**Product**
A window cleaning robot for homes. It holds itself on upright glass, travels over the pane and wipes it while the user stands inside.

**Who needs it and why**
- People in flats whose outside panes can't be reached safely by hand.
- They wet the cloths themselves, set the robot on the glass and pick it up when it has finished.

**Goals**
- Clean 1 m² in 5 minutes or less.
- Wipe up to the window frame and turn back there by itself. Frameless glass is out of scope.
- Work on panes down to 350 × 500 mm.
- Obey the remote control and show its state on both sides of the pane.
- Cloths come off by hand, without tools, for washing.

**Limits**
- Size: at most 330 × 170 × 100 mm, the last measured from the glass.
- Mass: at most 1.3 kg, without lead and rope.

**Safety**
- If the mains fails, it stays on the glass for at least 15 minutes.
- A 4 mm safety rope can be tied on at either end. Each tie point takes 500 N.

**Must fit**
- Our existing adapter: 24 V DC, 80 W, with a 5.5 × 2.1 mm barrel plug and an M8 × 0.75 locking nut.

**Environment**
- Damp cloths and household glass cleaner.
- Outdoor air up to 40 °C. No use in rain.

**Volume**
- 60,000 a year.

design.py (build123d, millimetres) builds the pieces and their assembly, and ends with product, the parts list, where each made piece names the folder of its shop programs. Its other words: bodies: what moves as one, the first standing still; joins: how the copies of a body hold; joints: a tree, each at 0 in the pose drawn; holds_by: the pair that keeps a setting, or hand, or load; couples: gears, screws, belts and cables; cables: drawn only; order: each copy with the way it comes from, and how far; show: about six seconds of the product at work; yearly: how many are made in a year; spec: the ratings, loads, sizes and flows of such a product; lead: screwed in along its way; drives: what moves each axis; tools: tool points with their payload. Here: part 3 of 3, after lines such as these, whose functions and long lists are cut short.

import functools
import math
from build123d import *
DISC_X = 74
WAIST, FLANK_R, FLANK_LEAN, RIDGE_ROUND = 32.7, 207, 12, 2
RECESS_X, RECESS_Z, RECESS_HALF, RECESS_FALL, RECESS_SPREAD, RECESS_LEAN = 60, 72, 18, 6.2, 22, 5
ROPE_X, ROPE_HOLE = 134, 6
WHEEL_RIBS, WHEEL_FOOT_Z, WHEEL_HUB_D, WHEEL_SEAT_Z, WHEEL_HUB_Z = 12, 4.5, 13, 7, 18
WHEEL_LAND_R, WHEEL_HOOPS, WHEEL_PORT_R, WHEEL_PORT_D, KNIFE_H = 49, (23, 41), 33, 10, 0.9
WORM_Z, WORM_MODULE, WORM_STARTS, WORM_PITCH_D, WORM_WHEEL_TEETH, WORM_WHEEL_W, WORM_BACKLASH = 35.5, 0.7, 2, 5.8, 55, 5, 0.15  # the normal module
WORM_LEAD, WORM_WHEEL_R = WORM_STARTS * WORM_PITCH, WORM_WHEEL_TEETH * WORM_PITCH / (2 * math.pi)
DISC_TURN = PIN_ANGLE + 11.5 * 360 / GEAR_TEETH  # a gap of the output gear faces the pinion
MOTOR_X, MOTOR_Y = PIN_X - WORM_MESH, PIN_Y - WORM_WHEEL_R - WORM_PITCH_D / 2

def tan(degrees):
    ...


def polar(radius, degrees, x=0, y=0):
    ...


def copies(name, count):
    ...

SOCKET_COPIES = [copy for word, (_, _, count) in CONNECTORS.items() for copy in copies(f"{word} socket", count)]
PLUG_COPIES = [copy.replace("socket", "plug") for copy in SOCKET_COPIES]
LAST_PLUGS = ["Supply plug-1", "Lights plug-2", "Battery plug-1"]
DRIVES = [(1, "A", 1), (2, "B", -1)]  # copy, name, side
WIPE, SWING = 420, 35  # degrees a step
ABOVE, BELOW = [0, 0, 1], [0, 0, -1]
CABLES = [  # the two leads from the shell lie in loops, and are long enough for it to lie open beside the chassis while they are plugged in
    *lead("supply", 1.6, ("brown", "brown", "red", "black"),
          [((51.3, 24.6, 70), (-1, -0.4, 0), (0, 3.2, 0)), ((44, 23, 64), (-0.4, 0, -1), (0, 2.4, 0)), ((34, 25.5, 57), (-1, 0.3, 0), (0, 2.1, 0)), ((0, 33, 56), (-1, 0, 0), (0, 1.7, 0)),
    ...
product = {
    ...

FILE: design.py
    # On upright glass a disc takes 0.75 N m to hold the body level and 0.85 to 1.2 N m to wipe; its seal adds 0.07. The 395 gives 17 mN m at 8400 rpm and 0.86 A;
    # through 119 to 1 at 69 % (the 14 degree worm 73 % at a friction of 0.08, the spur stage 95 %) that is 1.4 N m at 70 rpm, and 2 N m at the bridge's limit of 1.2 A.
    # Wiping at 1.1 N m, half of the time, the worm slides at 2.7 m/s under 13 N and loses 3.3 W. It doesn't lock itself: the holding disc is held by its motor, and at rest both pads grip.
    "drives": [
        *[{"joint": f"disc {name}", "by": [f"Drive motor-{k}", f"Drive motor shaft-{k}"], "rated": 1.4, "peak": 2, "speed": 420} for k, name, _ in DRIVES],
        {"joint": "fan", "by": ["Fan motor-1", "Fan motor shaft-1"], "rated": 0.02, "peak": 0.03, "speed": 132000},
    ],
    "tools": [{"on": f"Pad-{k}", "at": [side * DISC_X, 0, 0], "payload_kg": 0} for k, _, side in DRIVES],
    # Fan rail: two diodes join adapter and battery; it has 940 uF for 2.4 A of ripple, and a buck converter makes 3.3 V 0.3 A of it.
    # Drive rail: from the adapter alone, so that the battery never feeds a disc. Each rail has a MOSFET, and the rocker switch cuts both (supply lead).
    # Fan: 18 V 2.6 A (3.4 A rated) through a low-side MOSFET with soft start and a shunt, at 75 % of the adapter's volts or all of the battery's (fan lead, 0.5 mm2).
    # Drive motors: 0.86 A, one DRV8870 each, limited to 1.2 A by its shunt (drive A and drive B leads, 0.25 mm2).
    # The adapter gives 1.95 A to the fan and 0.05 A to the controller; in all 3.1 A while one disc wipes and one holds. Both at their limit would make it 3.6 A
    # (the holding one turns slowly, and its bridge chops), and both at rated load and full speed 3.7 A, so the controller gives the two drives 1.2 A at most, in all 3.2 A.
    # Charger: a CN3704 gives 0.29 A, then 16.8 V, and stops at a tenth of the current, after 3.3 hours. It reads the thermistor and lights its lamps by itself,
    # with the switch off too; the controller pauses it while the discs turn.
    # Lamps and infrared receivers: the controller's pins (upper and lower lights leads). Pressure and inertial sensors: I2C, on the main board.
    # There are no brakes, encoders or stop button.
    "cables": CABLES,
    "order": [
        {"put": ["Chassis-1"]},
        {"put": [*copies("Hub gasket", 2), "Light board-1"], "from": ABOVE, "travel": 30},
        {"put": ["Light board screw-1", "Light board screw-2"], "from": ABOVE, "travel": 30},
        *[step for k, name, side in DRIVES for step in (
            {"group": f"drive {name}", "steps": [
                {"put": [f"Gear case-{k}"]},
                {"put": [f"Worm bearing inner ring-{k}", f"Worm bearing outer ring-{k}"], "from": [-side, 0, 0], "travel": 40},
                {"put": [f"Bearing inner ring-{2 * k - 1}", f"Bearing outer ring-{2 * k - 1}"], "from": ABOVE, "travel": 25},  # pressed in by its outer ring
                {"put": [f"Gear pin-{k}"], "from": ABOVE, "travel": 25},
                {"group": f"output {name}", "steps": [
                    {"put": [f"Output shaft-{k}"]},
                    {"put": [f"Output gear-{k}"], "from": ABOVE, "travel": 20},
                    {"put": [f"Circlip-{k}"], "from": ABOVE, "travel": 12},
                    {"put": [f"Bearing inner ring-{2 * k}", f"Bearing outer ring-{2 * k}"], "from": ABOVE, "travel": 10}]},
                {"put": [f"@output {name}"], "from": ABOVE, "travel": 45},  # a sleeve backs the lower bearing's inner ring through the case's hub
                {"put": [f"Compound gear-{k}"], "from": ABOVE, "travel": 25},
                {"group": f"motor {name}", "steps": [{"put": [f"Drive motor-{k}", f"Drive motor shaft-{k}"]}, {"put": [f"Worm-{k}"], "from": [side, 0, 0], "travel": 15}]},
                # The journal is pressed home by the rear end of the motor's shaft; a sleeve backs the tip bearing's inner ring through the case's end.
                {"put": [f"@motor {name}"], "from": [-side, 0, 0], "travel": 40, "lead": WORM_LEAD, "at": [side * MOTOR_X, side * MOTOR_Y, WORM_Z]},  # the worm screws into its wheel
                {"put": [f"Drive motor screw-{2 * k - n}" for n in (1, 0)], "from": [side, 0, 0], "travel": 40},
                {"put": [f"Drive cover-{k}"], "from": ABOVE, "travel": 15}]},
            {"put": [f"@drive {name}"], "from": ABOVE, "travel": 45})],
        {"put": copies("Cover screw", 8), "from": ABOVE, "travel": 30},
        {"group": "cover", "steps": [
            {"put": ["Duct cover-1"]},
            {"put": ["Cover gasket-1"], "from": BELOW, "travel": 10},
            {"put": ["Fan gasket-1", "Sensor tube-1"], "from": ABOVE, "travel": 20}]},
        {"put": ["@cover"], "from": ABOVE, "travel": 25},
        {"group": "fan", "steps": [
            {"put": ["Fan housing-1"]},
            {"put": ["Fan motor-1", "Fan motor shaft-1"], "from": ABOVE, "travel": 35},
            {"put": copies("Motor screw", 2), "from": BELOW, "travel": 20},
            {"group": "impeller", "steps": [{"put": ["Impeller-1"]}, {"put": ["Impeller shroud-1"], "from": BELOW, "travel": 10}]},
            {"put": ["@impeller"], "from": BELOW, "travel": 15}]},
        {"put": ["@fan"], "from": ABOVE, "travel": 30},
        {"put": copies("Fan screw", 4), "from": ABOVE, "travel": 30},
        {"group": "controller", "steps": [{"put": ["Main board-1"]}, {"put": SOCKET_COPIES, "from": ABOVE, "travel": 10}]},
        {"put": ["@controller"], "from": ABOVE, "travel": 20},
        {"put": copies("Board screw", 4), "from": ABOVE, "travel": 20},
        {"put": ["Battery tape-1"], "from": ABOVE, "travel": 35},
        {"put": ["Battery-1"], "from": ABOVE, "travel": 40},
        {"put": [plug for plug in PLUG_COPIES if plug not in LAST_PLUGS], "from": ABOVE, "travel": 12},
        {"group": "top", "steps": [  # its two leads are soldered on here, with their plugs still free
            {"put": ["Shell-1"]},
            *[{"put": [f"Vent insert-{k}"], "from": [0, side, 0], "travel": 45} for k, _, side in DRIVES],
            *[{"put": [f"Grip insert-{k}"], "from": [side, 0, 0], "travel": 30} for k, _, side in DRIVES],
            {"put": ["Top cap-1", "Indicator window-1", "Label-1"], "from": ABOVE, "travel": 25},
            {"put": ["Switch body-1", "Switch rocker-1"], "from": [-tan(RECESS_FALL), 0, 1], "travel": 35},
            {"put": ["Power jack-1", "Light board-2"], "from": BELOW, "travel": 50},
            {"put": ["Jack nut-1"], "from": ABOVE, "travel": 20},
            {"put": ["Light board screw-3", "Light board screw-4"], "from": BELOW, "travel": 45}]},
        *[{"put": [plug], "from": ABOVE, "travel": 12} for plug in LAST_PLUGS],  # the shell lies open beside the chassis
        {"put": ["@top"], "from": ABOVE, "travel": 65},
        {"put": copies("Body screw", 6), "from": BELOW, "travel": 45},
        {"put": ["Underside window-1", *copies("Wheel seal", 2)], "from": BELOW, "travel": 15},
        {"put": copies("Wheel", 2), "from": BELOW, "travel": 15},
        {"put": copies("Wheel screw", 2), "from": BELOW, "travel": 15},
        *[step for k, name, _ in DRIVES for step in (
            {"group": f"mop {name}", "steps": [
                {"put": [f"Pad ring-{k}"]},
                {"group": f"cloth {name}", "steps": [{"put": [f"Pad-{k}"]}, {"put": [f"Pad elastic-{k}"], "from": ABOVE, "travel": 10}]},
                {"put": [f"@cloth {name}"], "from": BELOW, "travel": 15}]},
            {"put": [f"@mop {name}"], "from": BELOW, "travel": 20})],
    ],
    "show": [
        {"move": {"switch": 20}, "seconds": 0.4},
        {"move": {"fan": 1080}, "seconds": 0.6},
        *[{"move": {"fan": 1080 + 1800 * k, "disc A": (k + 1) // 2 * WIPE - k // 2 * SWING, "disc B": (k + 1) // 2 * SWING - k // 2 * WIPE}, "seconds": 1.2} for k in range(1, 5)],
    ],
    "spec": {
        "size": [295, 148, 90],
        "grams": 1000,  # an estimate
        "volts": 24,
        "watts": 80,
        "flows": [{"of": "air", "bar": 0.03, "in": [*(side * v for v in polar(WHEEL_PORT_R, DISC_TURN + 180 / WHEEL_RIBS, DISC_X)), 12], "out": [0, WAIST + 4, 72], "bore": 1.5} for side in (-1, 1)],  # suction; the air comes in through the cloth
        "loads": [{"on": "Chassis-1", "newtons": 500, "way": [1, 0, 0], "at": [ROPE_X + ROPE_HOLE / 2, 0, 30]}, *[{"joint": f"disc {name}", "newton_metres": 2} for _, name, _ in DRIVES]],  # a fall of the rope's own length, and a stalled disc
    },
}
